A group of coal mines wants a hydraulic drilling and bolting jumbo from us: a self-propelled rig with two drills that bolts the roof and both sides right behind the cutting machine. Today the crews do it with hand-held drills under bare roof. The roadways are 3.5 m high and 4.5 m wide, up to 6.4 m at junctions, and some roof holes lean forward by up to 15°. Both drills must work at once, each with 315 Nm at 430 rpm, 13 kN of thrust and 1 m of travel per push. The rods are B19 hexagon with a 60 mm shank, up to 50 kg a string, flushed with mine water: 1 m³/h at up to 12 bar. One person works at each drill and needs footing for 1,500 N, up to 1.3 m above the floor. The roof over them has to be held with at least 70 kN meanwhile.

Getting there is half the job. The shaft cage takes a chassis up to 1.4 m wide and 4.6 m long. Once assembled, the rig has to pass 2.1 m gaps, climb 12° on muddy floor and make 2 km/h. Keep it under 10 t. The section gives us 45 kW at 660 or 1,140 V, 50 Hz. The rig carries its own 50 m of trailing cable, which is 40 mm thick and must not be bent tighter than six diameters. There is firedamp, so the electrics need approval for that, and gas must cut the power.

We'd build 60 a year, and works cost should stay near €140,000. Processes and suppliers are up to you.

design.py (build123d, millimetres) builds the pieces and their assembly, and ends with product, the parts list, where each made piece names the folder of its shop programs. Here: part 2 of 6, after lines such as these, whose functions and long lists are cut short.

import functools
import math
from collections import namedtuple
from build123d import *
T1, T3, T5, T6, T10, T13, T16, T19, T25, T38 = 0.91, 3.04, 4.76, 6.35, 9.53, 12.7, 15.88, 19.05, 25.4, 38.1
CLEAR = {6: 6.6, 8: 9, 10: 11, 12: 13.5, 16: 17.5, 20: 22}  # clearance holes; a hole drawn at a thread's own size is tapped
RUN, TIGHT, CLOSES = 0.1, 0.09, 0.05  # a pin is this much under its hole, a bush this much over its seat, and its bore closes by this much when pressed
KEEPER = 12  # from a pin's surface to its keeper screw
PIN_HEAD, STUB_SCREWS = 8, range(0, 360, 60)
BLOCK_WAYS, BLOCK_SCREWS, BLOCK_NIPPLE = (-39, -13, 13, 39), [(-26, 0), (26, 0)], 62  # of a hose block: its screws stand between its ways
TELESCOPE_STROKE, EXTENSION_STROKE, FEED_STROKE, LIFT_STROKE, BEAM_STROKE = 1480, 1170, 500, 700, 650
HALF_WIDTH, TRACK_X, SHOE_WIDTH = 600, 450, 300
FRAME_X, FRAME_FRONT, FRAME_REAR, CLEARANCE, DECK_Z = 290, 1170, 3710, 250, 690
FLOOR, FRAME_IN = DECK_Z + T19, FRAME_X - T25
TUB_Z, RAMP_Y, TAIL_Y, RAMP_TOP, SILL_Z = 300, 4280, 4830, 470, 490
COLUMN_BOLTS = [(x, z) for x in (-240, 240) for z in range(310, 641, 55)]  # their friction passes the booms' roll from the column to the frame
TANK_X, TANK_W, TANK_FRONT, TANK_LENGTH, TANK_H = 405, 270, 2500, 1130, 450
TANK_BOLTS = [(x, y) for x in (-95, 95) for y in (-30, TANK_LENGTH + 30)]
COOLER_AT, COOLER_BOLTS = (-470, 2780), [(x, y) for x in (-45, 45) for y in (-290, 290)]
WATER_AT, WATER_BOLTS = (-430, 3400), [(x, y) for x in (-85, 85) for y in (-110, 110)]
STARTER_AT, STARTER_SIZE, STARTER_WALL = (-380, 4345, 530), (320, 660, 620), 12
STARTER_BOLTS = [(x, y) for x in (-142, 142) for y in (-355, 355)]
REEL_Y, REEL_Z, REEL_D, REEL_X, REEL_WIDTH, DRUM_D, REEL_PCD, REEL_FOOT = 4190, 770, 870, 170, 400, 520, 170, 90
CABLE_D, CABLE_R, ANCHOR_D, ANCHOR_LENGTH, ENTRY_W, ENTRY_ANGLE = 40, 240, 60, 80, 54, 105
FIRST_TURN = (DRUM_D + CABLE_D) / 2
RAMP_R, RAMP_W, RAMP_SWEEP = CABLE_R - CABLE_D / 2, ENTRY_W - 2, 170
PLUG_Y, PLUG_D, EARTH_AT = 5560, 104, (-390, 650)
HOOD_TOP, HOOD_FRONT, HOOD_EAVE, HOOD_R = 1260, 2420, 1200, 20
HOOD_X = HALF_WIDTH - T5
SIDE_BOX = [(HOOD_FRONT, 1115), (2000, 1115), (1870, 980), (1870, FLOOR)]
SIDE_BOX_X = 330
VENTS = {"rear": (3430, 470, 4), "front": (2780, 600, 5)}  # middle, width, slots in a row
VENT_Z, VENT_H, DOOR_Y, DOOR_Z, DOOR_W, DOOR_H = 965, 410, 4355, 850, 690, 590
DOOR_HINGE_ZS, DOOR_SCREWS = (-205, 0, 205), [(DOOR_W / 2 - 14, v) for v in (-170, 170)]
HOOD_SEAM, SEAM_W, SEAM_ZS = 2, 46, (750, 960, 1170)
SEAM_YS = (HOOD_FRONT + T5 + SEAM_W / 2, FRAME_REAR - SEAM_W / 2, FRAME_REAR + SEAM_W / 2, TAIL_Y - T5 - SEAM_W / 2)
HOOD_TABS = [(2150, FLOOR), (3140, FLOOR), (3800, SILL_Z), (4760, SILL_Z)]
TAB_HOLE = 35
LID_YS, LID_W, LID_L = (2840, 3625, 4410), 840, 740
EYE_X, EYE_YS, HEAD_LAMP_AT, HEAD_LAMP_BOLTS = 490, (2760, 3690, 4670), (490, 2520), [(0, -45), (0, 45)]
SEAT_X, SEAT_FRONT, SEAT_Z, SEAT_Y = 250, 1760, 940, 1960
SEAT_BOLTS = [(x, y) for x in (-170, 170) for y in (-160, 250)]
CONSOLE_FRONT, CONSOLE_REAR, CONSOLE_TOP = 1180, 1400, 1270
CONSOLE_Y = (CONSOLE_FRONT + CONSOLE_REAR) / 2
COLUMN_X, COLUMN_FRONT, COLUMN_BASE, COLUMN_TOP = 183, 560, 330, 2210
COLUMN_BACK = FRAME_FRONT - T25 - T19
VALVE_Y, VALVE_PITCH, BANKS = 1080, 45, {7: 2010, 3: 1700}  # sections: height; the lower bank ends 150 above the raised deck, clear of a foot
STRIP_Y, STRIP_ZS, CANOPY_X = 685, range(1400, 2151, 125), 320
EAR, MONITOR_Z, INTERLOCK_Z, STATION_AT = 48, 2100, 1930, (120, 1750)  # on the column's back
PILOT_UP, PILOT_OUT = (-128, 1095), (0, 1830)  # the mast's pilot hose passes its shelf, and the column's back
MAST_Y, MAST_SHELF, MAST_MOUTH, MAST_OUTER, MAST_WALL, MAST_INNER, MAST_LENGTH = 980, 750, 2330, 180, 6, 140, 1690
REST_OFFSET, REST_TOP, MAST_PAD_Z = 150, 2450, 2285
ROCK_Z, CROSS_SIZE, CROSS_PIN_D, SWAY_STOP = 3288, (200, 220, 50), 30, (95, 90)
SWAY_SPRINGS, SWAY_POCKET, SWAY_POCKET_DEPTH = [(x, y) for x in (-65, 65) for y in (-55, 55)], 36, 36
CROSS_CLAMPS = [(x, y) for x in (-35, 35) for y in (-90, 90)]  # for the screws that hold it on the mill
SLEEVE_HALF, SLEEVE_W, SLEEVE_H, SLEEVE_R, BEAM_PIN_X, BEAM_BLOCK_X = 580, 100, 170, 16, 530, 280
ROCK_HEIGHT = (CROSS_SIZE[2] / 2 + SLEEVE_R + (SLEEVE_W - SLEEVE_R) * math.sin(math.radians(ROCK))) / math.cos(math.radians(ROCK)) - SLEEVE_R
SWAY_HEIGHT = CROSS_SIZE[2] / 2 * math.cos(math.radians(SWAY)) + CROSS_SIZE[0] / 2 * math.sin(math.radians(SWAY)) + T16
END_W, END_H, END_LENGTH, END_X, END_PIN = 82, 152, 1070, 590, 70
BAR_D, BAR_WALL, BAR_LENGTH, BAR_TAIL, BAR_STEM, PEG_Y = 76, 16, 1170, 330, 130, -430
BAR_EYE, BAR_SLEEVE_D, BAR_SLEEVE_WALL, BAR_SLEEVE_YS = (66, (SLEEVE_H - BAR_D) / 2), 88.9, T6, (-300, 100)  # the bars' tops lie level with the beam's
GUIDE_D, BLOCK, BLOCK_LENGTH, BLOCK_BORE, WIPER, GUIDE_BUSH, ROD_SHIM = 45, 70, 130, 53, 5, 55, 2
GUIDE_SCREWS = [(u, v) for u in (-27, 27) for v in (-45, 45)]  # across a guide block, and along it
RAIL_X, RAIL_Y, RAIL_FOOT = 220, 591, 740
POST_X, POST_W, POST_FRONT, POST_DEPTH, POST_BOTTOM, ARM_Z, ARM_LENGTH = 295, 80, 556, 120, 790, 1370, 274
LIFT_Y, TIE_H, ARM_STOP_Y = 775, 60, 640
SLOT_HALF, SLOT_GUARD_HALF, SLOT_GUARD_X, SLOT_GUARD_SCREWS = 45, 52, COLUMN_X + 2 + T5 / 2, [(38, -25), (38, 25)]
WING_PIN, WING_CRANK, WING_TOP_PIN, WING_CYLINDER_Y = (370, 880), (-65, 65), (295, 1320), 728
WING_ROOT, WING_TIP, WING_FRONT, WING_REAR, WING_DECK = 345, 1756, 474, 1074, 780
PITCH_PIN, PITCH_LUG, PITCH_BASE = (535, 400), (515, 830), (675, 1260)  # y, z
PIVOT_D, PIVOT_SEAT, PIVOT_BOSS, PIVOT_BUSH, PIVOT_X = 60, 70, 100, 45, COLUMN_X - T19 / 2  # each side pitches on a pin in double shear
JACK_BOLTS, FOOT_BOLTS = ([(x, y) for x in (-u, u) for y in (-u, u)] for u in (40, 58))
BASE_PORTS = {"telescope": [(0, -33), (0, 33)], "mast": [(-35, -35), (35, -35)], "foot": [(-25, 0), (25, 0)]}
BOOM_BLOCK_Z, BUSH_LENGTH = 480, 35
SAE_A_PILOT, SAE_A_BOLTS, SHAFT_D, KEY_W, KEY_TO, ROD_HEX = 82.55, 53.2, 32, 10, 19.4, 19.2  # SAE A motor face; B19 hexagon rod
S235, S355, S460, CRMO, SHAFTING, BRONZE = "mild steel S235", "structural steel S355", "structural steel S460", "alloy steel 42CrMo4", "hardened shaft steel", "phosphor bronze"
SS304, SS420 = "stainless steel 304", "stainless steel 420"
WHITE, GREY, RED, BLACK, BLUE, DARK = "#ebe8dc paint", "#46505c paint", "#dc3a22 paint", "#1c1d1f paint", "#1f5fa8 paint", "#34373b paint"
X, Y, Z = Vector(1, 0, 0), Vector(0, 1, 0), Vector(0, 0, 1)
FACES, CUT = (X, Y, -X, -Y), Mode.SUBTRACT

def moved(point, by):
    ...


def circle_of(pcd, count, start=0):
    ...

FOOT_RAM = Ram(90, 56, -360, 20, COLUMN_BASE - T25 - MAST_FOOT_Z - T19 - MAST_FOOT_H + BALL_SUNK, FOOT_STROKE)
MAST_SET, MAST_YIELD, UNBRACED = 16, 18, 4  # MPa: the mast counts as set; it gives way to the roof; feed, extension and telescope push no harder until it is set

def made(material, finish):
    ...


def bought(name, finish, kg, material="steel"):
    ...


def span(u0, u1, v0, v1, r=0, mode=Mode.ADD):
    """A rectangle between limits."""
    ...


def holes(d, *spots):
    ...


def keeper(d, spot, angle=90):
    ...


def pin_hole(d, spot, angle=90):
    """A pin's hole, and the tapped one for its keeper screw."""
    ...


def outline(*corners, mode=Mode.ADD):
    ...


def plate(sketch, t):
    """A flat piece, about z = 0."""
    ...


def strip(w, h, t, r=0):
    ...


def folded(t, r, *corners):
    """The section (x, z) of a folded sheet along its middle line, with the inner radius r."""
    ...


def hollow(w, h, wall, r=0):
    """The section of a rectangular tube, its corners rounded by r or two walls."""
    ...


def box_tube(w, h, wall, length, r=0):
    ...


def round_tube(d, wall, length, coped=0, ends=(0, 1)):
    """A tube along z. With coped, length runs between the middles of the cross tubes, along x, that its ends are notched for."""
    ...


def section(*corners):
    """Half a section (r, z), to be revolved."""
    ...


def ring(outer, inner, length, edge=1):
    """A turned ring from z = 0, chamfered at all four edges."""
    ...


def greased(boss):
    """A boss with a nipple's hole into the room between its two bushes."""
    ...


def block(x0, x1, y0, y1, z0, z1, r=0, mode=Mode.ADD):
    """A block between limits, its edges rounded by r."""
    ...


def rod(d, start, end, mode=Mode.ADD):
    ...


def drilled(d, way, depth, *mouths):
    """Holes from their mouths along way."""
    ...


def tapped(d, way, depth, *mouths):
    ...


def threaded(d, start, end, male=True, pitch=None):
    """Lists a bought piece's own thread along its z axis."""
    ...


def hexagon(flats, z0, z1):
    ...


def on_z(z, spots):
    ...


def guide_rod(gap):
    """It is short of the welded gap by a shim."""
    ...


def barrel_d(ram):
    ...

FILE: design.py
@bought("gear pump 16 cm3 in cast iron, SAE A, splined shaft, with relief valve set to 6 MPa", DARK, 7, "cast iron")
def make_gear_pump():
    with BuildPart() as p:
        with BuildSketch():
            outline((-SAE_A_BOLTS, 0, 13), (0, -5, 42), (SAE_A_BOLTS, 0, 13), (0, 5, 42))
            holes(CLEAR[10], (-SAE_A_BOLTS, 0), (SAE_A_BOLTS, 0))
        extrude(amount=14)
        block(-36, 36, -50, 50, 10, 115, 10)
        rod(SAE_A_PILOT - 0.05, (0, 0, 0), (0, 0, -6.4))
        rod(15.5, (0, 0, 0), (0, 0, -32))
    return p.part


@made(S235, WHITE)
def make_tank_floor():
    with BuildSketch() as s:
        span(-TANK_W / 2 - 10, TANK_W / 2 + 10, -55, TANK_LENGTH + 55, 10)
        holes(CLEAR[12], *TANK_BOLTS)
    return plate(s, T6)


SUCTION_AT, SUCTION_D, DRAIN_AT = (60, 62), 89, (1090, 26)  # along the tank and up its side; both pumps draw at 0.73 m/s
LEAK_AT = (380, 250)  # the main pump's case drain enters under the oil and above the pump, so that the case stays full
FITTING_X, FITTINGS = -70, {"return": (100, 900), "filler": (50, 560), "switch": (30, 250)}  # diameter, place along the tank; all lie under the housing's lids


@made(S235, WHITE)
def make_tank_side():
    with BuildSketch() as s:
        span(0, TANK_LENGTH, 0, TANK_H)
    return plate(s, T5)


@made(S235, WHITE)
def make_tank_port_side():
    with BuildSketch() as s:
        span(0, TANK_LENGTH, 0, TANK_H)
        holes(SUCTION_D - 10, SUCTION_AT)
        holes(CLEAR[16], DRAIN_AT, LEAK_AT)
    return plate(s, T5)


@made(S235, WHITE)
def make_tank_end():
    return strip(TANK_W - 2 * T5, TANK_H, T5)


@made(S235, WHITE)
def make_tank_baffle():
    half = TANK_W / 2 - T5
    with BuildSketch() as s:
        outline((30 - half, 0), (half - 30, 0), (half, 30), (half, TANK_H - 150), (-half, TANK_H - 150), (-half, 30))
    return plate(s, T5)


@made(S235, WHITE)
def make_tank_outlet():
    return round_tube(SUCTION_D, 5, 50)


@made(S235, WHITE)
def make_tank_top():
    with BuildSketch() as s:
        span(-TANK_W / 2 - 10, TANK_W / 2 + 10, -10, TANK_LENGTH + 10, 10)
        for d, along in FITTINGS.values():
            holes(d + 1, (FITTING_X, along))
            holes(8, *[(FITTING_X, along + side * (d / 2 + 18)) for side in (-1, 1)])
    return plate(s, T10)


def tank_fitting(d, below, above):
    """A unit that hangs in a hole d of the tank's top on a two-bolt flange with its own gasket."""
    with BuildPart() as p:
        rod(d, (0, 0, -below), (0, 0, above))
        with BuildSketch():
            outline((-d / 2 - 18, 0, 11), (0, -1, d / 2 + 5), (d / 2 + 18, 0, 11), (0, 1, d / 2 + 5))
            holes(CLEAR[8], (-d / 2 - 18, 0), (d / 2 + 18, 0))
        extrude(amount=8)
    return p.part


@bought("tank-top return filter in a steel housing, 10 micron, 250 L/min", "zinc steel", 7)
def make_return_filter():
    return tank_fitting(FITTINGS["return"][0], 300, 70)


@bought("filler breather with strainer", "zinc steel", 0.4)
def make_tank_breather():
    return tank_fitting(FITTINGS["filler"][0], 90, 55)


@bought("intrinsically safe oil level and temperature switch, 12 V", "brass", 0.7, "brass")
def make_oil_switch():
    return tank_fitting(FITTINGS["switch"][0], 260, 50)


@bought("magnetic drain plug M16 with bonded seal", "zinc steel", 0.06)
def make_drain_plug():
    with BuildPart() as p:
        revolve(section((0, -16), (8, -16), (8, 0), (12, 0), (12, 3), (0, 3)), Axis.Z)
        hexagon(17, 3, 10)
    threaded(16, 0, -16)
    return p.part


@bought("oil cooler 15 kW, copper tubes and fins in a steel case, with hydraulic fan of steel and iron", BLACK, 70)
def make_oil_cooler():
    with BuildPart() as p:
        block(-65, 65, -310, 310, 0, 8)
        block(-60, 30, -260, 260, 8, 450)
        for k in range(13):
            block(-60, -50, -225, 225, 36 + 30 * k, 54 + 30 * k, mode=CUT)
        rod(380, (30, 0, 235), (100, 0, 235))
        rod(90, (100, 0, 235), (170, 0, 235))
        drilled(CLEAR[12], Z, 8, *on_z(0, COOLER_BOLTS))
    return p.part


@bought("flushing water pump 1 m3/h with 12 bar unloader and bypass, with hydraulic motor", BLUE, 28, "brass")
def make_water_pump():
    with BuildPart() as p:
        block(-105, 105, -130, 130, 0, 8)
        block(-60, 60, -110, 60, 8, 170, 8)
        rod(95, (0, 55, 100), (0, 220, 100))
        for x in (-40, 0, 40):
            rod(34, (x, -105, 120), (x, -170, 120))
        block(-62, 62, -205, -165, 80, 160, 5)
        drilled(CLEAR[12], Z, 8, *on_z(0, WATER_BOLTS))
    return p.part


STARTER = "flameproof starter enclosure Ex d I, 1140 V, with a gland for each cable, a chamber for the intrinsically safe terminals and a hinged display door"
STARTER_DOOR, DOOR_FLANGE = (T25, 580, 520), 35
DOOR_MID = DOOR_Z - STARTER_AT[2]
STARTER_SCREWS = [(u * (STARTER_DOOR[1] - DOOR_FLANGE) / 4, DOOR_MID + v * (STARTER_DOOR[2] - DOOR_FLANGE) / 4) for u in range(-2, 3) for v in range(-2, 3) if 2 in (abs(u), abs(v))]
EARTH_BOSS = (EARTH_AT[0] - STARTER_AT[0], -STARTER_SIZE[1] / 2 - 20, EARTH_AT[1] - STARTER_AT[2])
SWITCHGEAR = {"isolator": (-122, 450), "contactor": (122, 450), "relay": (-122, 220), "transformer": (122, 220)}  # y, z on the back wall
GEAR_EAR, ISOLATOR_KNOB, KNUCKLE_ZS = 105, (-125, 420), (DOOR_MID - 170, DOOR_MID + 170)
# Heights of the glands in its front end; those of the trip circuits stand on the safe chamber
POWER_GLANDS, POWER_X, GLAND_X, GLAND_LENGTH, CHAMBER = {"supply": 380, "motor": 560}, 60, -90, 45, 60
LAMP_GLANDS = {"tail lamp": 570, "right lamp": 525, "left lamp": 480}
TRIP_GLANDS = {"oil": 310, "right stops": 265, "left stops": 220, "methane": 175, "reel": 130}


@bought(STARTER, "#8d99a3 paint", 175)
def make_starter_box():
    (w, l, h), (thick, wide, high) = STARTER_SIZE, STARTER_DOOR
    with BuildPart() as p:
        block(-w / 2, w / 2, -l / 2, l / 2, 0, h)
        block(-w / 2, w / 2, -l / 2 - 50, l / 2 + 50, 0, 12)
        block(-w / 2 + 25, w / 2 - 25, STARTER_WALL - l / 2, l / 2 - STARTER_WALL, STARTER_WALL, h - STARTER_WALL, mode=CUT)
        block(-w / 2, 0, DOOR_FLANGE - wide / 2, wide / 2 - DOOR_FLANGE, DOOR_MID + DOOR_FLANGE - high / 2, DOOR_MID + high / 2 - DOOR_FLANGE, mode=CUT)
        block(GLAND_X - 35, GLAND_X + 35, -l / 2 - CHAMBER, 5 - l / 2, 95, 345, 4)
        for x, d, out, glands in ((POWER_X, 70, 0, POWER_GLANDS), (GLAND_X, 32, 0, LAMP_GLANDS), (GLAND_X, 32, CHAMBER, TRIP_GLANDS)):
            for z in glands.values():
                rod(d, (x, -l / 2, z), (x, -l / 2 - out - GLAND_LENGTH, z))
        for z in KNUCKLE_ZS:
            for side in (-1, 1):
                block(-w / 2 - thick, -w / 2, wide / 2 + 2, wide / 2 + 26, z + side * 21, z + side * 45)
        rod(26, EARTH_BOSS, Vector(EARTH_BOSS) + Y * 20)
        tapped(10, Y, 19, EARTH_BOSS)
        drilled(CLEAR[12], Z, 12, *on_z(0, STARTER_BOLTS))
        tapped(12, X, 22, *[(-w / 2, y, z) for y, z in STARTER_SCREWS])
        tapped(8, X, 18, *[(w / 2 - 25, y + side * GEAR_EAR, z) for y, z in SWITCHGEAR.values() for side in (-1, 1)])
    return p.part


@bought(STARTER, "#8d99a3 paint", 62)
def make_starter_door():  # display, keys and the isolator's knob show in the side door's window; unscrewed, it swings out through the housing's opening
    thick, wide, high = STARTER_DOOR
    face = -STARTER_SIZE[0] / 2 - thick
    with BuildPart() as p:
        block(face, face + thick, -wide / 2, wide / 2, DOOR_MID - high / 2, DOOR_MID + high / 2)
        block(face - 14, face, -145, 55, 225, 455)
        block(face - 14, face - 8, -75, 35, 365, 435, mode=CUT)
        for y, z in [(y, 275) for y in (-105, -45, 15)] + [moved(ISOLATOR_KNOB, (0, -45)), ISOLATOR_KNOB]:
            rod(26, (face - 14, y, z), (face - 22, y, z))
        for z in KNUCKLE_ZS:
            block(face, face + thick - 2, wide / 2, wide / 2 + 26, z - 20, z + 20)
        drilled(CLEAR[12], X, thick, *[(face, y, z) for y, z in STARTER_SCREWS])
    return p.part


def switchgear(height, depth, poles):
    """A unit on the starter's back wall: a base with two ears, a body, and a row of poles or terminals."""
    with BuildPart() as p:
        block(-GEAR_EAR - 12, GEAR_EAR + 12, -height / 2, height / 2, 0, 5)
        block(-85, 85, -height / 2, height / 2, 5, depth, 4)
        for k in range(poles):
            x = 160 * (k + 0.5) / poles - 80
            rod(130 / poles, (x, height / 4, depth - 2), (x, height / 4, depth + 100 / poles))
        drilled(CLEAR[8], Z, 5, (-GEAR_EAR, 0, 0), (GEAR_EAR, 0, 0))
    return p.part


@bought("reversing isolator 1140 V 125 A with HRC fuses and door-coupling shaft", "black plastic", 5, "bakelite")
def make_isolator():
    (y, z), (knob_y, knob_z) = SWITCHGEAR["isolator"], ISOLATOR_KNOB
    with BuildPart() as p:
        add(switchgear(150, 130, 3))
        rod(8, (knob_y - y, z - knob_z, 120), (knob_y - y, z - knob_z, STARTER_SIZE[0] - 25))
    return p.part


@bought("vacuum contactor 1140 V 125 A, 36 V coil", "grey plastic", 6, "bakelite")
def make_contactor():
    return switchgear(170, 140, 3)


@bought("control transformer 1140/660 V to 36 and 24 V, 250 VA, fused", "copper", 7)
def make_control_transformer():
    return switchgear(130, 120, 6)


@bought("motor protection relay with intrinsically safe 12 V supply: phase, overload, leakage and five trip inputs", "green plastic", 2, "ABS")
def make_protection_relay():
    return switchgear(120, 90, 10)


def sector(inner, outer, width, degrees):
    """Part of a ring on z = 0, clockwise from the x axis."""
    return Solid.revolve(section((inner, 0), (outer, 0), (outer, width), (inner, width)), degrees, -Axis.Z)


@made(S235, RED)
def make_reel_drum():  # rolled from plate; the cable enters by the notch beside one flange
    with BuildPart() as p:
        add(round_tube(DRUM_D, T6, REEL_WIDTH))
        add(sector(DRUM_D / 4, DRUM_D, ENTRY_W, ENTRY_ANGLE), mode=CUT)
    return p.part


@made(S235, RED)
def make_cable_ramp():  # the cable lies on it from the drum's surface to the anchor
    with BuildPart() as p:
        add(sector(RAMP_R - T6, RAMP_R, RAMP_W, RAMP_SWEEP))
    return p.part


@bought("weld-on clamping gland for 40 mm cable", RED, 1)
def make_cable_anchor():  # takes the cable's pull off the slip ring; its cores go on in a conduit
    with BuildPart() as p:
        add(ring(ANCHOR_D, CABLE_D, ANCHOR_LENGTH, 3))
        block(-12, 12, ANCHOR_D / 2 - 6, ANCHOR_D / 2, 5, ANCHOR_LENGTH - 5)
    return p.part


@made(S235, RED)
def make_reel_flange():
    with BuildSketch() as s:
        Circle(REEL_D / 2)
        holes(60, (0, 0))
        holes(110, *circle_of(690, 6))
        holes(80, *circle_of(294, 4))  # a hand reaches the cable's anchor
        holes(12, *circle_of(REEL_PCD, 4, 45))
    return plate(s, T13)


COIL_R = FIRST_TURN + 70  # to the middle of its third layer


@bought("trailing cable 3 x 25 + 1 x 16 mm2 with a pilot core, 40 across, 50 m", "black rubber", 130, "rubber")
def make_cable_coil():
    with BuildPart() as p:
        with BuildSketch(Plane.XZ):
            span(DRUM_D / 2, COIL_R, 0, REEL_WIDTH)
            with Locations(*[(COIL_R, 20.5 + 39.9 * k) for k in range(10)]):
                Circle(19)
        revolve(axis=Axis.Z)
        add(sector(DRUM_D / 4, DRUM_D / 2 + CABLE_D + 1, ENTRY_W, ENTRY_ANGLE), mode=CUT)  # the first turn leaves for the anchor here
    return p.part


@bought("flameproof mains supply plug, 1140 V 125 A, three phases, earth and pilot", "brass", 9, "brass")
def make_supply_plug():
    with BuildPart() as p:
        revolve(section((0, 0), (26, 0), (32, 60), (PLUG_D / 2, 75), (PLUG_D / 2, 210), (44, 210), (44, 250), (38, 250), (38, 215), (0, 215)), Axis.Z)
    return p.part


REEL_MOTOR, SLIP_RING = "foot-mounted orbital wheel motor 250 cm3, 300 Nm, with counterbalance valve", "flameproof slip ring, 4 x 80 A and a pilot ring, with bearing foot and a geared trip for the last three turns of cable"


def reel_hub():
    with BuildPart() as p:
        revolve(section((0, -8), (29.8, -8), (29.8, 0), (100, 0), (100, 14), (35, 14), (35, 130), (0, 130)), Axis.Z)
        drilled(CLEAR[12], Z, 14, *on_z(0, circle_of(REEL_PCD, 4, 45)))
    return p.part


def reel_bearing():
    with BuildPart() as p:
        rod(125, (0, 0, 14.3), (0, 0, 165))
        block(-45, 45, -REEL_FOOT, 0, 50, 150)
        block(-135, 135, -REEL_FOOT, 20 - REEL_FOOT, 50, 150)
        drilled(70.2, Z, 130.3, (0, 0, 0))
        drilled(CLEAR[16], Y, 20, (-110, -REEL_FOOT, 100), (110, -REEL_FOOT, 100))
    return p.part


@bought(REEL_MOTOR, DARK, 6)
def make_reel_motor_hub():
    return reel_hub()


@bought(REEL_MOTOR, DARK, 16)
def make_reel_motor():
    return reel_bearing()


@bought(SLIP_RING, "brass", 6)
def make_slip_ring_rotor():
    return reel_hub()


@bought(SLIP_RING, "#8d99a3 paint", 16)
def make_slip_ring_housing():
    return reel_bearing()


# ---------------------------------------------------------------- housing, console and seat

def panel_screws(w, h, middle=(0, 0)):
    return [moved((u * (w / 2 - 14), v * (h / 2 - 14)), middle) for u in (-1, 1) for v in (-1, 0, 1)]


def panel_opening(u, v, w, h):
    span(u - w / 2 + 30, u + w / 2 - 30, v - h / 2 + 15, v + h / 2 - 15, 15, CUT)
    holes(CLEAR[8], *panel_screws(w, h, (u, v)))


PANELS = [(y, VENT_Z, w, VENT_H) for y, w, _ in VENTS.values()]


def side_screws(front, rear):
    """The holes of a side panel for the screws into the tabs and seam strips."""
    holes(CLEAR[10], *[(y, z + TAB_HOLE) for y, z in HOOD_TABS if front < y < rear])
    if seams := [(y, z) for y in SEAM_YS for z in SEAM_ZS if front < y < rear]:
        holes(CLEAR[8], *seams)


@made(S235, WHITE)
def make_hood_side():
    with BuildSketch() as s:
        span(HOOD_FRONT + HOOD_SEAM, FRAME_REAR - HOOD_SEAM, FLOOR, HOOD_EAVE)
        for panel in PANELS:
            panel_opening(*panel)
        side_screws(HOOD_FRONT, FRAME_REAR)
    return plate(s, T5)


@made(S235, WHITE)
def make_tail_side():  # its opening clears the starter's door, hinges and screws
    with BuildSketch() as s:
        span(FRAME_REAR, TAIL_Y, SILL_Z, HOOD_EAVE)
        span(DOOR_Y - DOOR_W / 2 + 20, DOOR_Y + DOOR_W / 2 - 28, DOOR_Z - DOOR_H / 2 + 12, DOOR_Z + DOOR_H / 2 - 12, 15, CUT)
        holes(CLEAR[8], *[moved(spot, (DOOR_Y, DOOR_Z)) for spot in DOOR_SCREWS])
        span(3905, 3955, 720, 1030, 8, CUT)
        side_screws(FRAME_REAR, TAIL_Y)
    return plate(s, T5)


@made(S235, WHITE)
def make_seam_strip():  # hangs from the housing's top; the side panels are bolted to it
    with BuildSketch() as s:
        span(-SEAM_W / 2, SEAM_W / 2, SEAM_ZS[0] - 25, HOOD_EAVE + 30)
        holes(8, *[(0, z) for z in SEAM_ZS])
    return plate(s, T10)


def hood_wall(bottom):
    outline((-HOOD_X, bottom), (HOOD_X, bottom), *[(side * (HOOD_X - HOOD_R), HOOD_TOP - T5 - HOOD_R, HOOD_R) for side in (1, -1)])


REAR_LAMP, WATER_INLET, GROMMET_AT, GROMMET_D = (-400, 1150), (-190, 1120), (560, 1000), 40
FAIRLEAD_Z, FAIRLEAD_H, FAIRLEAD_D, FAIRLEAD_BOLTS = 665, 200, 76, [(x, z) for x in (-275, 275) for z in (-110, 110)]


@made(S235, WHITE)
def make_hood_rear():
    with BuildSketch() as s:
        hood_wall(SILL_Z)
        span(REEL_X - REEL_WIDTH / 2 - 25, REEL_X + REEL_WIDTH / 2 + 25, FAIRLEAD_Z - FAIRLEAD_H / 2 - 25, FAIRLEAD_Z + FAIRLEAD_H / 2 + 25, 20, CUT)
        holes(CLEAR[12], *[moved(b, (REEL_X, FAIRLEAD_Z)) for b in FAIRLEAD_BOLTS])
        lamp_holes(REAR_LAMP)
        lamp_holes(WATER_INLET)
    return plate(s, T5)


@bought("four-roller cable fairlead, rollers 76, throat 320 x 120", "zinc steel", 26)
def make_fairlead():  # keeps the trailing cable off all four edges of its window
    wide, high, r = REEL_WIDTH / 2, FAIRLEAD_H / 2, FAIRLEAD_D / 2
    with BuildPart() as p:
        block(-wide - 95, wide + 95, -high - 52, high + 52, 0, 14)
        block(-wide - 50, wide + 50, -high - 50, high + 50, 0, 180)
        block(-wide - 42, wide + 42, -high - 42, high + 42, 0, 180, mode=CUT)
        for side in (-1, 1):
            for d, more in ((FAIRLEAD_D, 38), (20, 45)):
                rod(d, (-wide - more, side * high, r + 4), (wide + more, side * high, r + 4))
                rod(d, (side * wide, -high - more, 3 * r + 14), (side * wide, high + more, 3 * r + 14))
        tapped(12, Z, 14, *on_z(0, FAIRLEAD_BOLTS))
    return p.part


@bought("flanged water coupling DN19 with strainer, 25 bar", "brass", 0.9, "brass")
def make_water_coupling():
    with BuildPart() as p:
        revolve(section((0, -30), (12, -30), (12, 0), (24, 0), (24, 30), (16, 34), (16, 48), (0, 48)), Axis.Z)
        block(-LAMP_EAR - 12, LAMP_EAR + 12, -14, 14, 0, 6)
        drilled(19, Z, 78, (0, 0, -30))
        drilled(CLEAR[8], Z, 6, *on_z(0, LAMP_SCREWS))
    return p.part


@made(S235, WHITE)
def make_hood_front():
    with BuildSketch() as s:
        hood_wall(FLOOR)
        span(-200, 200, FLOOR - 40, SEAT_Z - 20, 20, CUT)
        holes(GROMMET_D, *[(side * GROMMET_AT[0], GROMMET_AT[1]) for side in (-1, 1)])
        span(-580, -380, 750, 830, 20, CUT)
    return plate(s, T5)


@bought("push-in cable grommet for a 40 hole", "black rubber", 0.01, "rubber")
def make_grommet():
    with BuildPart() as p:
        revolve(section((13, -10), (GROMMET_D / 2 - 1, -10), (GROMMET_D / 2 + 0.8, -T5 - 1), (GROMMET_D / 2 + 0.8, -T5), (GROMMET_D / 2, -T5), (GROMMET_D / 2, 0), (25, 0), (25, 3), (13, 3)), Axis.Z)
    return p.part


@made(S235, WHITE)
def make_hood_top():
    middle, half, drop = (HOOD_FRONT + TAIL_Y) / 2, HALF_WIDTH - T5 / 2, HOOD_EAVE - HOOD_TOP + T5 / 2
    with BuildPart() as p:
        extrude(folded(T5, HOOD_R, (-half, drop), (-half, 0), (half, 0), (half, drop)), amount=(TAIL_Y - HOOD_FRONT) / 2, both=True)
        with BuildSketch(Plane.XY.offset(-T5)):
            with Locations(*[(0, y - middle) for y in LID_YS]):
                RectangleRounded(LID_W - 60, LID_L - 40, 30)
            with Locations(*[spot for y in LID_YS for spot in panel_screws(LID_W, LID_L, (0, y - middle))]):
                Circle(CLEAR[8] / 2)
            with Locations(*[(side * HEAD_LAMP_AT[0], HEAD_LAMP_AT[1] + v - middle) for side in (-1, 1) for _, v in HEAD_LAMP_BOLTS]):
                Circle(CLEAR[8] / 2)
            with Locations(*[(side * EYE_X, y - middle) for side in (-1, 1) for y in EYE_YS]):
                Circle(CLEAR[16] / 2)
            with Locations(*[(side * HEAD_LAMP_AT[0], HEAD_LAMP_AT[1] - middle) for side in (-1, 1)]):
                Circle(12.5)
        extrude(amount=2 * T5, mode=CUT)
    return p.part


@made(S235, WHITE)
def make_hood_lid():
    with BuildSketch() as s:
        RectangleRounded(LID_W, LID_L, 12)
        holes(CLEAR[8], *panel_screws(LID_W, LID_L))
    return plate(s, T5)


HANDLE_D, HANDLE_W, HANDLE_H, HANDLE_R = 10, 130, 42, 20


@made(S235, WHITE)
def make_lid_handle():
    with BuildPart() as p:
        with BuildLine(Plane.XZ):
            FilletPolyline((-HANDLE_W / 2, 0), (-HANDLE_W / 2, HANDLE_H), (HANDLE_W / 2, HANDLE_H), (HANDLE_W / 2, 0), radius=HANDLE_R)
        with BuildSketch(Location((-HANDLE_W / 2, 0))):
            Circle(HANDLE_D / 2)
        sweep()
    return p.part


@bought("lifting eye bolt DIN 580 M16", RED, 0.3)
def make_eye_bolt():  # for lifting the housing only
    with BuildPart() as p:
        revolve(section((0, -27), (8, -27), (8, 0), (17.5, 0), (17.5, 6), (10, 12), (0, 12)), Axis.Z)
        with Locations(Location((0, 0, 32), (0, 90, 0))):
            Torus(24.5, 7)
    threaded(16, 0, -27)
    return p.part


def vent_panel(w, count):
    step = (w - 70) / count
    with BuildSketch() as s:
        RectangleRounded(w, VENT_H, 12)
        holes(CLEAR[8], *panel_screws(w, VENT_H))
        for row in range(13):
            edges = sorted({0, count, *(k + 0.5 * (row % 2) for k in range(count))})
            for a, b in zip(edges, edges[1:]):
                with Locations((((a + b) / 2 - count / 2) * step, (row - 6) * 28)):
                    SlotOverall((b - a) * step - 16, 15, mode=CUT)
    return plate(s, T3)


@made(S235, WHITE)
def make_rear_vent():
    return vent_panel(*VENTS["rear"][1:])


@made(S235, WHITE)
def make_front_vent():
    return vent_panel(*VENTS["front"][1:])


@made(S235, WHITE)
def make_side_door():  # it hangs on three hinges, and two screws lock it shut
    with BuildSketch() as s:
        RectangleRounded(DOOR_W, DOOR_H, 20)
        span(-180, 70, -115, 155, 15, CUT)
        holes(CLEAR[8], *DOOR_SCREWS)
    return plate(s, T3)


HINGE_OUT, HINGE_HALF = 12, 40


@bought("weld-on lift-off hinge 16 x 80, pin half", WHITE, 0.09)
def make_hinge_pin():  # x out from the panel
    with BuildPart() as p:
        rod(16, (HINGE_OUT, 0, -HINGE_HALF), (HINGE_OUT, 0, 0))
        rod(9.8, (HINGE_OUT, 0, 0), (HINGE_OUT, 0, 28))
        block(0, HINGE_OUT, -5, 5, -HINGE_HALF, 0)
    return p.part


@bought("weld-on lift-off hinge 16 x 80, socket half", WHITE, 0.07)
def make_hinge_socket():
    with BuildPart() as p:
        rod(16, (HINGE_OUT, 0, -HINGE_HALF / 2), (HINGE_OUT, 0, HINGE_HALF / 2))
        block(T3, T3 + 6, 0, 32, -HINGE_HALF / 2, HINGE_HALF / 2)
        drilled(10, Z, HINGE_HALF, (HINGE_OUT, 0, -HINGE_HALF / 2))
    return p.part


def side_box_outline():
    outline(SIDE_BOX[3], (HOOD_FRONT, FLOOR), *SIDE_BOX[:3])


@made(S235, WHITE)
def make_side_box_wall():
    with BuildSketch() as s:
        side_box_outline()
    return plate(s, T5)


@made(S235, WHITE)
def make_side_box_side():
    with BuildSketch() as s:
        side_box_outline()
        side_screws(SIDE_BOX[3][0], HOOD_FRONT)
    return plate(s, T5)


STOP_AT = 250  # from the housing's front wall
LEVER_PITCH, AUX_LEVERS, SETUP_LEVERS = 26, 4, 3
AUX_SCREWS, SETUP_SCREWS = ([(0, side * (count * LEVER_PITCH / 2 + 28)) for side in (-1, 1)] for count in (AUX_LEVERS, SETUP_LEVERS))
SLOPE = (HOOD_FRONT - SIDE_BOX[1][0] - 4, 0), (HOOD_FRONT - SIDE_BOX[2][0] - 5, SIDE_BOX[2][1] - SIDE_BOX[0][1] + 3)
SLOPE_ANGLE = math.degrees(math.atan2(-SLOPE[1][1], SLOPE[1][0] - SLOPE[0][0]))
SLOPE_AT = Pos((SLOPE[0][0] + SLOPE[1][0]) / 2, 0, SLOPE[1][1] / 2) * Rot(0, SLOPE_ANGLE, 0)


def side_box_cover():
    """x runs forward from the housing's front wall."""
    with BuildPart() as p:
        extrude(folded(T3, 6, (0, 0), *SLOPE, (SLOPE[1][0], FLOOR - SIDE_BOX[0][1] + 5)), amount=(HOOD_X - SIDE_BOX_X - T5) / 2, both=True)
        drilled(22.5, Z, 2 * T3, (STOP_AT, 0, -T3))
    return p.part


@made(S235, WHITE)
def make_side_box_cover():
    return side_box_cover()


@made(S235, WHITE)
def make_lever_cover():  # the left side box's
    with BuildPart() as p:
        add(side_box_cover())
        with BuildSketch(SLOPE_AT):
            span(-22, 22, -56, 56, 8)
            with Locations(*AUX_SCREWS):
                Circle(CLEAR[8] / 2)
        extrude(amount=T3, both=True, mode=CUT)
    return p.part


SENSING = "closed centre, load-sensing and flow-sharing"


def lever_valve(count, screws):
    """It hangs under a sheet; the levers are drawn fixed"""
    half = screws[1][1] + 15
    with BuildPart() as p:
        block(-45, 45, -half, half, -110, 0, 4)
        for k in range(count):
            y = LEVER_PITCH * (k - (count - 1) / 2)
            rod(8, (0, y, -1), (0, y, 130))
            rod(16, (0, y, 120), (0, y, 160))
        tapped(8, -Z, 18, *on_z(0, screws))
    return p.part


@bought(f"four-section lever valve for the water pump and three hand-tool outlets, 45 L/min, {SENSING}", DARK, 9, "cast iron")
def make_auxiliary_valve():
    return lever_valve(AUX_LEVERS, AUX_SCREWS)


@bought(f"three-section lever valve, 45 L/min, {SENSING}, with a relief on each port and a pilot lock-out for its last section", DARK, 8, "cast iron")
def make_setup_valve():  # at each end of the console: beam end, wing, and the pitch on the left or the mast on the right
    return lever_valve(SETUP_LEVERS, SETUP_SCREWS)


@made(S235, WHITE)
def make_seat_box():
    half, drop, middle = SEAT_X - T5 / 2, FLOOR - SEAT_Z + T5 / 2, (SEAT_FRONT + HOOD_FRONT) / 2
    with BuildPart() as p:
        extrude(folded(T5, 8, (-half, drop), (-half, 0), (half, 0), (half, drop)), amount=(HOOD_FRONT - SEAT_FRONT) / 2, both=True)
        drilled(CLEAR[10], Z, 2 * T5, *on_z(-T5, [moved(b, (0, SEAT_Y - middle)) for b in SEAT_BOLTS]))
    return p.part


@made(S235, WHITE)
def make_seat_box_front():
    with BuildSketch() as s:
        outline((-SEAT_X, FLOOR), (SEAT_X, FLOOR), (SEAT_X - 12, SEAT_Z - 12, 12), (12 - SEAT_X, SEAT_Z - 12, 12))
    return plate(s, T5)


@bought("operator's seat with flame-retardant cover", "#26282b plastic", 22, "foam")
def make_seat():
    with BuildPart() as p:
        with Locations(Location((0, 170, 90), (-10, 0, 0))):
            add([(b := Solid.make_box(460, 110, 450, Plane((-230, -55, 0)))).fillet(45, b.edges()), (b := Solid.make_box(270, 90, 160, Plane((-135, -45, 410)))).fillet(38, b.edges())])
        block(-235, 235, -260, 190, 50, 160, 45)
        block(-150, 150, -130, 150, 6, 60)
        block(-190, 190, -180, 270, 0, 6)
        drilled(CLEAR[10], Z, 6, *on_z(0, SEAT_BOLTS))
    return p.part


@bought("flameproof LED head lamp Ex d I, 24 V 9 W, steel case, on a swivel foot", "#4f7896 paint", 8)
def make_head_lamp():
    with BuildPart() as p:
        with Locations(Location((0, 0, 140), (35, 0, 0))):
            Box(200, 170, 150)
        fillet(p.edges(), 12)
        with Locations(Location((0, 0, 140), (125, 0, 0)) * Pos(0, 0, 85)):
            Cylinder(60, 30)
        with Locations(Location((0, 0, 140), (125, 0, 0)) * Pos(0, 0, 100)):
            Cylinder(50, 10, mode=CUT)
        rod(50, (0, 0, 6), (0, 0, 90))
        block(-30, 30, -60, 60, 0, 14)
        tapped(8, Z, 14, *on_z(0, HEAD_LAMP_BOLTS))
    return p.part


EARS = [(-EAR, 0), (EAR, 0)]


def eared_box(w, h, depth):
    block(-w / 2, w / 2, -h / 2, h / 2, 0, depth, 5)
    block(-EAR - 10, EAR + 10, -12, 12, 0, 6)
    drilled(CLEAR[8], Z, 6, *on_z(0, EARS))


@bought("methane monitor and alarm, 12 V intrinsically safe, with its own battery and a contact for the pilot core", "stainless steel", 1.8, "stainless steel 304")
def make_methane_monitor():  # high on the column, where the gas gathers
    with BuildPart() as p:
        eared_box(76, 160, 50)
        rod(30, (0, 40, 50), (0, 40, 70))
    return p.part

@bought("latching emergency stop button in a guarded stainless box, Ex ia I, 12 V", RED, 0.8, "stainless steel 304")
def make_stop_station():
    with BuildPart() as p:
        eared_box(70, 70, 55)
        revolve(section((0, 55), (10, 55), (10, 68), (22, 68), (20, 80), (0, 83)), Axis.Z)
    return p.part


LAMP_EAR = 62
LAMP_SCREWS = [(-LAMP_EAR, 0), (LAMP_EAR, 0)]


def lamp_holes(spot):
    holes(CLEAR[8], *[moved(spot, ear) for ear in LAMP_SCREWS])
    holes(25, spot)


@bought("flameproof LED lamp Ex d I, 24 V 9 W, steel case", "#b9bec2 paint", 2)
def make_lamp():
    with BuildPart() as p:
        revolve(section((0, 0), (40, 0), (40, 20), (48, 28), (48, 48), (38, 48), (38, 43), (0, 46)), Axis.Z)
        block(-LAMP_EAR - 12, LAMP_EAR + 12, -14, 14, 0, 6)
        drilled(CLEAR[8], Z, 6, *on_z(0, LAMP_SCREWS))
    return p.part


@bought("latching emergency stop button M22, intrinsically safe 12 V", "red plastic", 0.1, "PA6")
def make_stop_button():
    with BuildPart() as p:
        revolve(section((0, -45), (9, -45), (9, -18), (11, -18), (11, 0), (16, 0), (16, 12), (10, 12), (10, 20), (21, 20), (19, 30), (0, 33)), Axis.Z)
    threaded(22, 0, -18, pitch=1.5)
    return p.part


@bought("ring nut M22 x 1.5 for a push button", "black plastic", 0.005, "PA6")
def make_button_nut():
    threaded(22, 0, 8, False, 1.5)
    return ring(32, 22, 8, 0.5)


CONSOLE_STOP_X, SETUP_X, TRAM_SCREWS = 300, 490, [(-110, 0), (110, 0)]


@made(S235, WHITE)
def make_console_front():  # x runs up from the deck, z to the rear
    high, deep = CONSOLE_TOP - FLOOR - T5 / 2, CONSOLE_REAR - CONSOLE_FRONT - T5 / 2
    with BuildPart() as p:
        extrude(folded(T5, 8, (0, 0), (high, 0), (high, deep)), amount=HOOD_X, both=True)
        with BuildSketch(Plane.XY.offset(-T5)):
            for side in (-1, 1):
                span(170, 400, side * 320, side * 540, 25)
        extrude(amount=2 * T5, mode=CUT)
        middle = CONSOLE_Y - CONSOLE_FRONT - T5 / 2
        block(high - T5, high + T5, -85, 85, middle - 30, middle + 30, mode=CUT)
        drilled(CLEAR[10], X, 2 * T5, *[(high - T5, u, middle) for u, _ in TRAM_SCREWS])
        drilled(22.5, X, 2 * T5, *[(high - T5, side * CONSOLE_STOP_X, middle) for side in (-1, 1)])
        with BuildSketch(Plane.YZ.offset(high)):
            with Locations(*[(side * SETUP_X, middle) for side in (-1, 1)]):
                RectangleRounded(30, SETUP_LEVERS * LEVER_PITCH + 8, 8)
                with Locations(*SETUP_SCREWS):
                    Circle(CLEAR[8] / 2)
        extrude(amount=T5, both=True, mode=CUT)
    return p.part


@made(S235, WHITE)
def make_console_end():
    with BuildSketch() as s:
        outline((CONSOLE_FRONT, FLOOR), (CONSOLE_REAR, FLOOR), (CONSOLE_REAR, CONSOLE_TOP), (CONSOLE_FRONT + 12, CONSOLE_TOP - 12, 12))
        holes(CLEAR[10], *[(CONSOLE_Y + v, FLOOR + TAB_HOLE) for v in (-55, 55)])
    return plate(s, T5)


@made(S235, WHITE)
def make_console_back():  # the tram valve comes out through the opening
    with BuildSketch() as s:
        span(-HOOD_X, HOOD_X, FLOOR, CONSOLE_TOP - T5)
        panel_opening(0, *PANELS[0][1:])
    return plate(s, T5)


@bought(f"six-section lever valve for tracks, jacks, mast foot and reel, 200 L/min, {SENSING}, with relief, pressure filter, shuttles for the other valves' signals and a pilot outlet from the jacks", DARK, 26, "cast iron")
def make_tram_valve():
    with BuildPart() as p:
        block(-130, 130, -60, 60, -150, 0, 4)
        for x in range(-70, 71, 28):
            rod(10, (x, 0, -1), (x, 0, 130))
            rod(22, (x, 0, 120), (x, 0, 185))
        tapped(10, -Z, 24, *on_z(0, TRAM_SCREWS))
    return p.part


# ---------------------------------------------------------------- column

COLUMN_IN = COLUMN_X - T19


def upright_ears(spot):
    return [moved(spot, ear[::-1]) for ear in EARS]


def bank_rows(sections):
    """The heights of a valve bank's sections above its middle, from the top."""
    return [VALVE_PITCH * ((sections - 1) / 2 - k) for k in range(sections)]


def bank_bolts(sections):
    return [(y, side * (bank_rows(sections)[0] + 42)) for y in (-110, 10) for side in (-1, 1)]


def stub_hole(spot, d=50, screws=STUB_SCREWS):
    holes(d, spot)
    holes(8, *[keeper(d, spot, 90 + a) for a in screws])


@made(S355, WHITE)
def make_column_back():
    with BuildSketch() as s:
        outline((-FRAME_X, CLEARANCE), (FRAME_X, CLEARANCE), (FRAME_X, DECK_Z), (COLUMN_X, 800), (COLUMN_X, COLUMN_TOP), (-COLUMN_X, COLUMN_TOP), (-COLUMN_X, 800), (-FRAME_X, DECK_Z))
        holes(CLEAR[20], *COLUMN_BOLTS)
        holes(8, *[moved(ear, (0, z)) for ear in EARS for z in (MONITOR_Z, INTERLOCK_Z)], *[hole for side in (-1, 1) for hole in upright_ears((side * STATION_AT[0], STATION_AT[1]))])
        holes(32, PILOT_OUT)
        span(-130, 130, 480, 640, 40, CUT)
    return plate(s, T19)


@made(S355, WHITE)
def make_column_base():
    with BuildSketch() as s:
        span(-COLUMN_X, COLUMN_X, COLUMN_FRONT + 50, COLUMN_BACK)
        holes(CLEAR[20], (0, LIFT_Y))
        holes(barrel_d(FOOT_RAM) + 1, (0, MAST_Y))
        holes(12, *[moved(b, (0, MAST_Y)) for b in FOOT_BOLTS])
    return plate(s, T25)


@made(S355, WHITE)
def make_column_side():
    with BuildSketch() as s:
        outline((*PITCH_PIN, 65), (COLUMN_FRONT + 50, COLUMN_BASE), (COLUMN_BACK, COLUMN_BASE), (COLUMN_BACK, COLUMN_TOP), (COLUMN_FRONT, COLUMN_TOP), (COLUMN_FRONT, 520))
        holes(PIVOT_BOSS + 0.4, PITCH_PIN)
        holes(12, *[(STRIP_Y, z) for z in STRIP_ZS])
        pin_hole(50, PITCH_BASE)
        span(LIFT_Y - SLOT_HALF, LIFT_Y + SLOT_HALF, ARM_Z - 10, ARM_Z + POST_W + LIFT_STROKE + 10, 15, CUT)
        span(800, 1080, 390, 660, 50, CUT)
        span(850, 920, 1500, 2130, 30, CUT)
        holes(12, *[moved(b, (VALVE_Y, z)) for sections, z in BANKS.items() for b in bank_bolts(sections)])
    return plate(s, T19)


@made(S355, "zinc steel")
def make_column_strip():  # stiffens the column's side before its slot
    with BuildSketch() as s:
        span(STRIP_Y - 28, STRIP_Y + 28, STRIP_ZS[0] - 45, STRIP_ZS[-1] + 45, 3)
        holes(CLEAR[12], *[(STRIP_Y, z) for z in STRIP_ZS])
    return plate(s, T13)


@made(S355, WHITE)
def make_column_front():
    with BuildSketch() as s:
        span(-COLUMN_X, COLUMN_X, 540, COLUMN_TOP)
        span(-140, 140, 400, COLUMN_TOP - 60, 45, CUT)
    return plate(s, T19)


@made(S355, WHITE)
def make_column_top():
    with BuildSketch() as s:
        span(-COLUMN_X - 12, COLUMN_X + 12, COLUMN_FRONT - T19, 1220)
        span(-RAIL_X - 25, RAIL_X + 25, COLUMN_FRONT - T19, RAIL_Y + 50, 10)
        span(-CANOPY_X, CANOPY_X, VALVE_Y - 130, VALVE_Y + 130, 20)  # roofs the valve banks
        with Locations((0, MAST_Y)):
            RectangleRounded(MAST_OUTER + 0.4, MAST_OUTER + 0.4, 2 * MAST_WALL, mode=CUT)
        for side in (-1, 1):
            span(side * COLUMN_X, side * RAIL_X, LIFT_Y - SLOT_GUARD_HALF - 8, LIFT_Y + SLOT_GUARD_HALF + 8, mode=CUT)
        holes(CLEAR[16], (-RAIL_X, RAIL_Y), (RAIL_X, RAIL_Y))
    return plate(s, T19)


@made(S355, WHITE)
def make_mast_shelf():
    with BuildSketch() as s:
        span(-COLUMN_IN, COLUMN_IN, MAST_Y - 115, COLUMN_BACK)
        holes(CLEAR[20], (0, MAST_Y))
        holes(24, *[moved(port, (0, MAST_Y)) for port in BASE_PORTS["mast"]], PILOT_UP)
    return plate(s, T19)


MAST_PAD, MAST_PAD_SCREWS = (90, 80), [(u, v) for u in (-28, 28) for v in (-22, 22)]


@made(S355, WHITE)
def make_mast_tube():
    with BuildPart() as p:
        extrude(hollow(MAST_OUTER, MAST_OUTER, MAST_WALL), amount=MAST_MOUTH - MAST_SHELF)
        for way in FACES:
            drilled(CLEAR[8], -way, MAST_WALL, *[way * MAST_OUTER / 2 + way.cross(Z) * u + Z * (MAST_PAD_Z + v - MAST_SHELF) for u, v in MAST_PAD_SCREWS])
    return p.part


@made(S355, WHITE)
def make_rail_lug():
    with BuildSketch() as s:
        outline((COLUMN_X, COLUMN_FRONT), (RAIL_X, RAIL_Y, 30), (COLUMN_X, RAIL_Y + 70))
        holes(CLEAR[16], (RAIL_X, RAIL_Y))
    return plate(s, T25)


@made(S355, WHITE)
def make_rest_cheek():
    with BuildSketch() as s:
        outline((-45, COLUMN_TOP + T19), (45, COLUMN_TOP + T19), (55, MAST_MOUTH + 10), (75, REST_TOP - T13), (-75, REST_TOP - T13), (-55, MAST_MOUTH + 10))
    return plate(s, T13)


@made(S355, WHITE)
def make_rest_web():
    return strip(110, REST_TOP - T13 - MAST_MOUTH, T13)


@made(S355, WHITE)
def make_rest_pad():
    with BuildSketch() as s:
        span(-85, 85, -70, 90, 10)
    return plate(s, T13)


@made(SHAFTING, "chrome")
def make_column_rail():
    return guide_rod(COLUMN_TOP - RAIL_FOOT)


BANK_PORTS = {-45: 175, 35: 202}  # how far each row of elbows stands out; the hoses lie inside the folded wing


def valve_bank(sections):
    """x outward from the column's side, y to the rear; the levers are drawn fixed"""
    half = bank_rows(sections)[0] + 25
    with BuildPart() as p:
        block(0, 12, -130, 40, -half - 32, half + 32)
        block(12, 140, -95, 110, -half, half)
        block(60, 150, 105, 141, -half, half)
        for z in bank_rows(sections):
            block(10, 150, -100, 100, z - 19, z + 19)
            rod(32, (80, -100, z), (80, -135, z))
            for y, out in BANK_PORTS.items():
                rod(26, (150, y, z), (out, y, z))
            rod(10, (110, 135, z), (110, 190, z))
            rod(10, (104, 184, z), (310, 184, z))
            rod(24, (300, 184, z), (365, 184, z))
        drilled(CLEAR[12], X, 12, *[(0, y, z) for y, z in bank_bolts(sections)])
    return p.part


LEVER_GUARD_Y, LEVER_GUARD_SCREWS = 141, [(137, side * 2.5 * VALVE_PITCH) for side in (-1, 1)]


@bought(f"seven-section lever valve bank, 80 L/min, {SENSING}, with a relief on each port, a remote pressure limit for three sections, water cock and shut-off cock", "#55585c paint", 40, "cast iron")
def make_valve_bank():
    with BuildPart() as p:
        add(valve_bank(7))
        for z in (-135, 135):  # the cocks' handles
            rod(12, (150, 85, z), (215, 85, z))
        tapped(8, -Y, 18, *[(x, LEVER_GUARD_Y, z) for x, z in LEVER_GUARD_SCREWS])
    return p.part


@made(S235, WHITE)
def make_lever_guard():  # keeps the hoses off the levers
    with BuildSketch() as s:
        span(125, 265, -235, 235, 8)
        holes(CLEAR[8], *LEVER_GUARD_SCREWS)
    return plate(s, T6)


@bought(f"three-section lever valve bank, 80 L/min, {SENSING}, with a relief on each port, a stop valve before the drill section that only a pilot opens, and through ports for the bank above", "#55585c paint", 19, "cast iron")
def make_lower_valve_bank():
    return valve_bank(3)


@bought(f"interlock valve: a {UNBRACED} MPa relief for two load-sense lines, which a pilot of {MAST_SET} MPa shuts off, and two pilot outlets, which it opens", "zinc steel", 3)
def make_interlock_valve():
    with BuildPart() as p:
        eared_box(76, 90, 70)
    return p.part


# ---------------------------------------------------------------- mast and roof beam

TAIL_PAD_Z, TAIL_PAD_T, TAIL_SHIM = 60, 12.6, 1


@made(S355, DARK)
def make_mast():
    with BuildPart() as p:
        extrude(hollow(MAST_INNER, MAST_INNER, 10), amount=MAST_LENGTH)
        for way in FACES:
            drilled(30, -way, 10, way * MAST_INNER / 2 + Z * TAIL_PAD_Z)
    return p.part


@made(BRONZE, "bronze")
def make_mast_tail_pad():
    with BuildPart() as p:
        revolve(section((0, -9), (14.3, -9), (14.8, -8.5), (14.8, 0), (34.5, 0), (35, 0.5), (35, TAIL_PAD_T - 1), (34, TAIL_PAD_T), (0, TAIL_PAD_T)), Axis.Z)
    return p.part


@bought("shim ring DIN 988 30 x 42 x 1", "steel", 0.005)
def make_tail_shim():  # chosen to suit the tubes as they come
    return ring(42, 30, TAIL_SHIM, 0.1)


def mast_pad(t, hole):
    with BuildSketch() as s:
        Rectangle(*MAST_PAD)
        holes(hole, *MAST_PAD_SCREWS)
    return plate(s, t)


@made(BRONZE, "bronze")
def make_mast_pad():  # its bolts end 3.6 under the sliding face
    return mast_pad(T13, 8)


@made(SS304, "stainless steel")
def make_mast_shim():  # chosen to leave the mast 0.4 of play
    return mast_pad(T1, CLEAR[8])


@made(S355, WHITE)
def make_mast_cap():
    with BuildSketch() as s:
        RectangleRounded(300, 280, 30)
        holes(CLEAR[20], (0, 0))
    return plate(s, T19)


ROCK_LUG_X, SWAY_LUG_Y = CROSS_SIZE[0] / 2 + 0.8, CROSS_SIZE[1] / 2 + 0.8


@made(S355, WHITE)
def make_mast_lug():
    with BuildSketch() as s:
        outline((-90, -SWAY_HEIGHT), (90, -SWAY_HEIGHT), (90, 15 - SWAY_HEIGHT), (0, 0, 38), (-90, 15 - SWAY_HEIGHT))
        pin_hole(CROSS_PIN_D, (0, 0), 0)
    return plate(s, T25)


@made(S355, WHITE)
def make_rock_cross():  # lets the beam lie on a roof that slopes either way, so that the mast is only pushed
    wide, long, thick = CROSS_SIZE
    with BuildPart() as p:
        Box(wide, long, thick)
        drilled(CROSS_PIN_D, X, wide, (-wide / 2, 0, 0))
        drilled(CROSS_PIN_D, Y, long, (0, -long / 2, 0))
        drilled(SWAY_POCKET, Z, SWAY_POCKET_DEPTH, *on_z(-thick / 2, SWAY_SPRINGS))
        drilled(CLEAR[6], Z, thick, *on_z(-thick / 2, CROSS_CLAMPS))
    return p.part


@made(S355, WHITE)
def make_sway_stop():
    return strip(36, 36, T16)


SWAY_SPRING_TOP = SWAY_POCKET_DEPTH - CROSS_SIZE[2] / 2


@bought("die spring ISO 10243, heavy load, 32 x 76, 172 N/mm", RED, 0.2, "spring steel")
def make_sway_spring():  # four keep the free beam level
    return round_tube(32, 7.5, SWAY_HEIGHT + SWAY_SPRING_TOP)


@made(S355, WHITE)
def make_beam_lug():
    with BuildSketch() as s:
        outline((0, 0, 32), (SLEEVE_W - SLEEVE_R, ROCK_HEIGHT - 15), (SLEEVE_W - SLEEVE_R, ROCK_HEIGHT), (SLEEVE_R - SLEEVE_W, ROCK_HEIGHT), (SLEEVE_R - SLEEVE_W, ROCK_HEIGHT - 15))
        pin_hole(CROSS_PIN_D, (0, 0), 0)
    return plate(s, T19)


def cross_pin_hole(width, z):
    """For a pin of 30 along x through a tube, with its keeper's hole in the near wall."""
    drilled(30, X, width, (-width / 2, 0, z))
    drilled(8, -X, 8, (width / 2, 0, z - 15 - KEEPER))


@made(S355, WHITE)
def make_beam_sleeve():  # two lie side by side, one for each end, so that the ends pass each other
    with BuildPart() as p:
        extrude(hollow(SLEEVE_W, SLEEVE_H, 8), amount=2 * SLEEVE_HALF)
        cross_pin_hole(SLEEVE_W, SLEEVE_HALF - BEAM_PIN_X)
        drilled(8, Y, 8, *[(u, -SLEEVE_H / 2, SLEEVE_HALF - BEAM_BLOCK_X) for u, _ in BLOCK_SCREWS])
    return p.part


@made(S355, WHITE)
def make_beam_end():
    with BuildPart() as p:
        extrude(hollow(END_W, END_H, 8), amount=END_LENGTH)
        cross_pin_hole(END_W, END_LENGTH - END_PIN)
    return p.part


@made(S355, WHITE)
def make_beam_end_cap():
    return strip(END_W - 6, END_H - 6, T13, 13)


@made(S355, WHITE)
def make_bar_eye():  # a cradle, which stays under the bar's top
    (x, z), r = BAR_EYE, BAR_SLEEVE_D / 2 + 16
    with BuildSketch() as s:
        outline((T13, 16 - END_H / 2), (x + r, z - 30), (x + r, z + 15), (T13, z + 15))
        holes(BAR_SLEEVE_D + 0.2, BAR_EYE)
    return plate(s, T19)


@made(S355, WHITE)
def make_roof_bar():  # it yields at 13.6 kNm; with the roof on the bars' ends and the mast giving way, it bears 8.7 where it leaves its sleeve
    return round_tube(BAR_D, BAR_WALL, BAR_TAIL + BAR_LENGTH - BAR_STEM, BAR_D, (0,))


@made(S355, WHITE)
def make_bar_sleeve():  # doubles the bar in its cradle, where it is bent most
    return round_tube(BAR_SLEEVE_D, BAR_SLEEVE_WALL, BAR_SLEEVE_YS[1] - BAR_SLEEVE_YS[0])


@made(S355, WHITE)
def make_bar_stem():
    return round_tube(BAR_D - BAR_WALL, BAR_WALL / 2, BAR_STEM, BAR_D, (1,))


@made(S355, WHITE)
def make_bar_tip():
    return round_tube(BAR_D, 6, 170)


@made(S235, WHITE)
def make_mesh_peg():
    with BuildPart() as p:
        rod(18, (0, 0, 0), (0, 0, 130))
    return p.part


# ---------------------------------------------------------------- platform

def guide_block():
    """Its nipple, on +y, feeds the room between two bushes."""
    with BuildPart() as p:
        Box(BLOCK, BLOCK, BLOCK_LENGTH)
        drilled(BLOCK_BORE, Z, BLOCK_LENGTH, (0, 0, -BLOCK_LENGTH / 2))
        drilled(8, -Y, BLOCK / 2, (0, BLOCK / 2, 0))
    return p.part


@made(S355, WHITE)
def make_rail_block():
    return guide_block()


@made(S355, WHITE)
def make_guide_block():  # bolted on, and tightened once it has lined itself up on its rod
    with BuildPart() as p:
        add(guide_block())
        drilled(8, -X, 18, *[(BLOCK / 2, u, v) for u, v in GUIDE_SCREWS])
    return p.part


@made(BRONZE, "bronze")
def make_guide_bush():
    return ring(BLOCK_BORE + TIGHT, GUIDE_D + RUN + CLOSES, GUIDE_BUSH, 0.6)


@bought("press-in rod wiper 45 x 53 x 5, NBR on a steel ring", "black rubber", 0.008, "rubber NBR")
def make_rod_wiper():  # as sold: its lip 0.6 under the rod and its rim 0.2 over the bore
    rim, lip = BLOCK_BORE / 2 + 0.1, GUIDE_D / 2 - 0.3
    with BuildPart() as p:
        revolve(section((lip + 1.8, 0), (rim, 0), (rim, WIPER), (lip, WIPER), (lip, WIPER - 0.6)), Axis.Z)
    return p.part


@bought("shim ring DIN 988 22 x 32 x 2", "steel", 0.007)
def make_rod_shim():  # chosen to fill what the weldment leaves above a guide rod
    return ring(32, 22, ROD_SHIM, 0.1)


@made(S355, WHITE)
def make_platform_post():
    return box_tube(POST_W, POST_DEPTH, 8, ARM_Z - POST_BOTTOM)


TIE_BOLTS = (-20, 20)


@made(S355, WHITE)
def make_platform_arm():
    with BuildPart() as p:
        block(-POST_W / 2, POST_W / 2, -POST_W / 2, POST_W / 2, 0, ARM_LENGTH)
        drilled(CLEAR[16], X, POST_W, *[(-POST_W / 2, 0, LIFT_Y - POST_FRONT + u) for u in TIE_BOLTS])
        drilled(8, -X, 20, *[(POST_W / 2, 0, ARM_STOP_Y - POST_FRONT + u) for u, _ in EARS])
    return p.part


@made(S355, WHITE)
def make_platform_tie():
    length = 2 * POST_X - POST_W
    with BuildPart() as p:
        block(-POST_W / 2, POST_W / 2, -TIE_H / 2, TIE_H / 2, 0, length)
        drilled(CLEAR[20], Y, TIE_H, (0, -TIE_H / 2, length / 2))
        drilled(16, Z, 40, *[(u, 0, 0) for u in TIE_BOLTS])
        drilled(16, -Z, 40, *[(u, 0, length) for u in TIE_BOLTS])
        for face in (-1, 1):
            drilled(8, -face * Y, 17, *[(v, face * TIE_H / 2, length / 2 + side * (SLOT_GUARD_X + u)) for u, v in SLOT_GUARD_SCREWS for side in (-1, 1)])
    return p.part


@made(S235, WHITE)
def make_slot_guard():  # one above the tie and one below it keep hands out of the column's slot at any lift
    with BuildPart() as p:
        extrude(folded(T5, 6, (LIFT_STROKE + 30, 0), (0, 0), (0, 60)), amount=SLOT_GUARD_HALF, both=True)
        drilled(CLEAR[8], X, 2 * T5, *[(-T5, v, u) for u, v in SLOT_GUARD_SCREWS])
    return p.part


WING_BOSS_D, ARM_FACE = 70, POST_X + POST_W / 2


@made(S355, WHITE)
def make_wing_boss():
    return greased(ring(WING_BOSS_D, 50, POST_DEPTH))


@made(S355, WHITE)
def make_boss_gusset():  # two saddle the front boss on the post
    face = ARM_FACE - WING_PIN[0]
    with BuildSketch() as s:
        outline((face, -80), (face + 12, -80), (0, 0, 52), (face + 12, 80), (face, 80))
        holes(WING_BOSS_D + 0.4, (0, 0))
        span(face, 0, -20, 20, mode=CUT)
    return plate(s, T13)


@made(S355, WHITE)
def make_wing_hanger():  # hangs the rear boss from the arm, clear of the cylinder's pins
    face, top = ARM_FACE - WING_PIN[0], ARM_Z + POST_W - WING_PIN[1]
    with BuildSketch() as s:
        outline((0, 0, 52), (52, top - POST_W), (face + 25, top), (face, top), (face, top - POST_W), (face + 10, top - POST_W - 10), (*WING_CRANK, -38))
        holes(WING_BOSS_D + 0.4, (0, 0))
    return plate(s, T19)


@made(BRONZE, "bronze")
def make_wing_bush():
    return ring(50 + TIGHT, 40 + CLOSES, BUSH_LENGTH, 0.6)


@made(S355, WHITE)
def make_wing_ram_lug():
    with BuildSketch() as s:
        outline((0, 0, 39), (39, ARM_Z - WING_TOP_PIN[1]), (-39, ARM_Z - WING_TOP_PIN[1]))
        pin_hole(30, (0, 0))
    return plate(s, T19)


WING_LUG_FOOT = [(WING_ROOT - WING_PIN[0], WING_DECK - WING_PIN[1]), (170, WING_DECK - WING_PIN[1]), (170, WING_DECK - WING_PIN[1] + 20)]


@made(S355, WHITE)
def make_wing_lug():
    with BuildSketch() as s:
        outline(*WING_LUG_FOOT, (0, 0, 46))
        pin_hole(40, (0, 0))
    return plate(s, T19)


@made(S355, WHITE)
def make_wing_crank():
    with BuildSketch() as s:
        outline(*WING_LUG_FOOT, (20, 20, 50), (*WING_CRANK, 40))
        holes(40, (0, 0))
        pin_hole(30, WING_CRANK)
    return plate(s, T19)
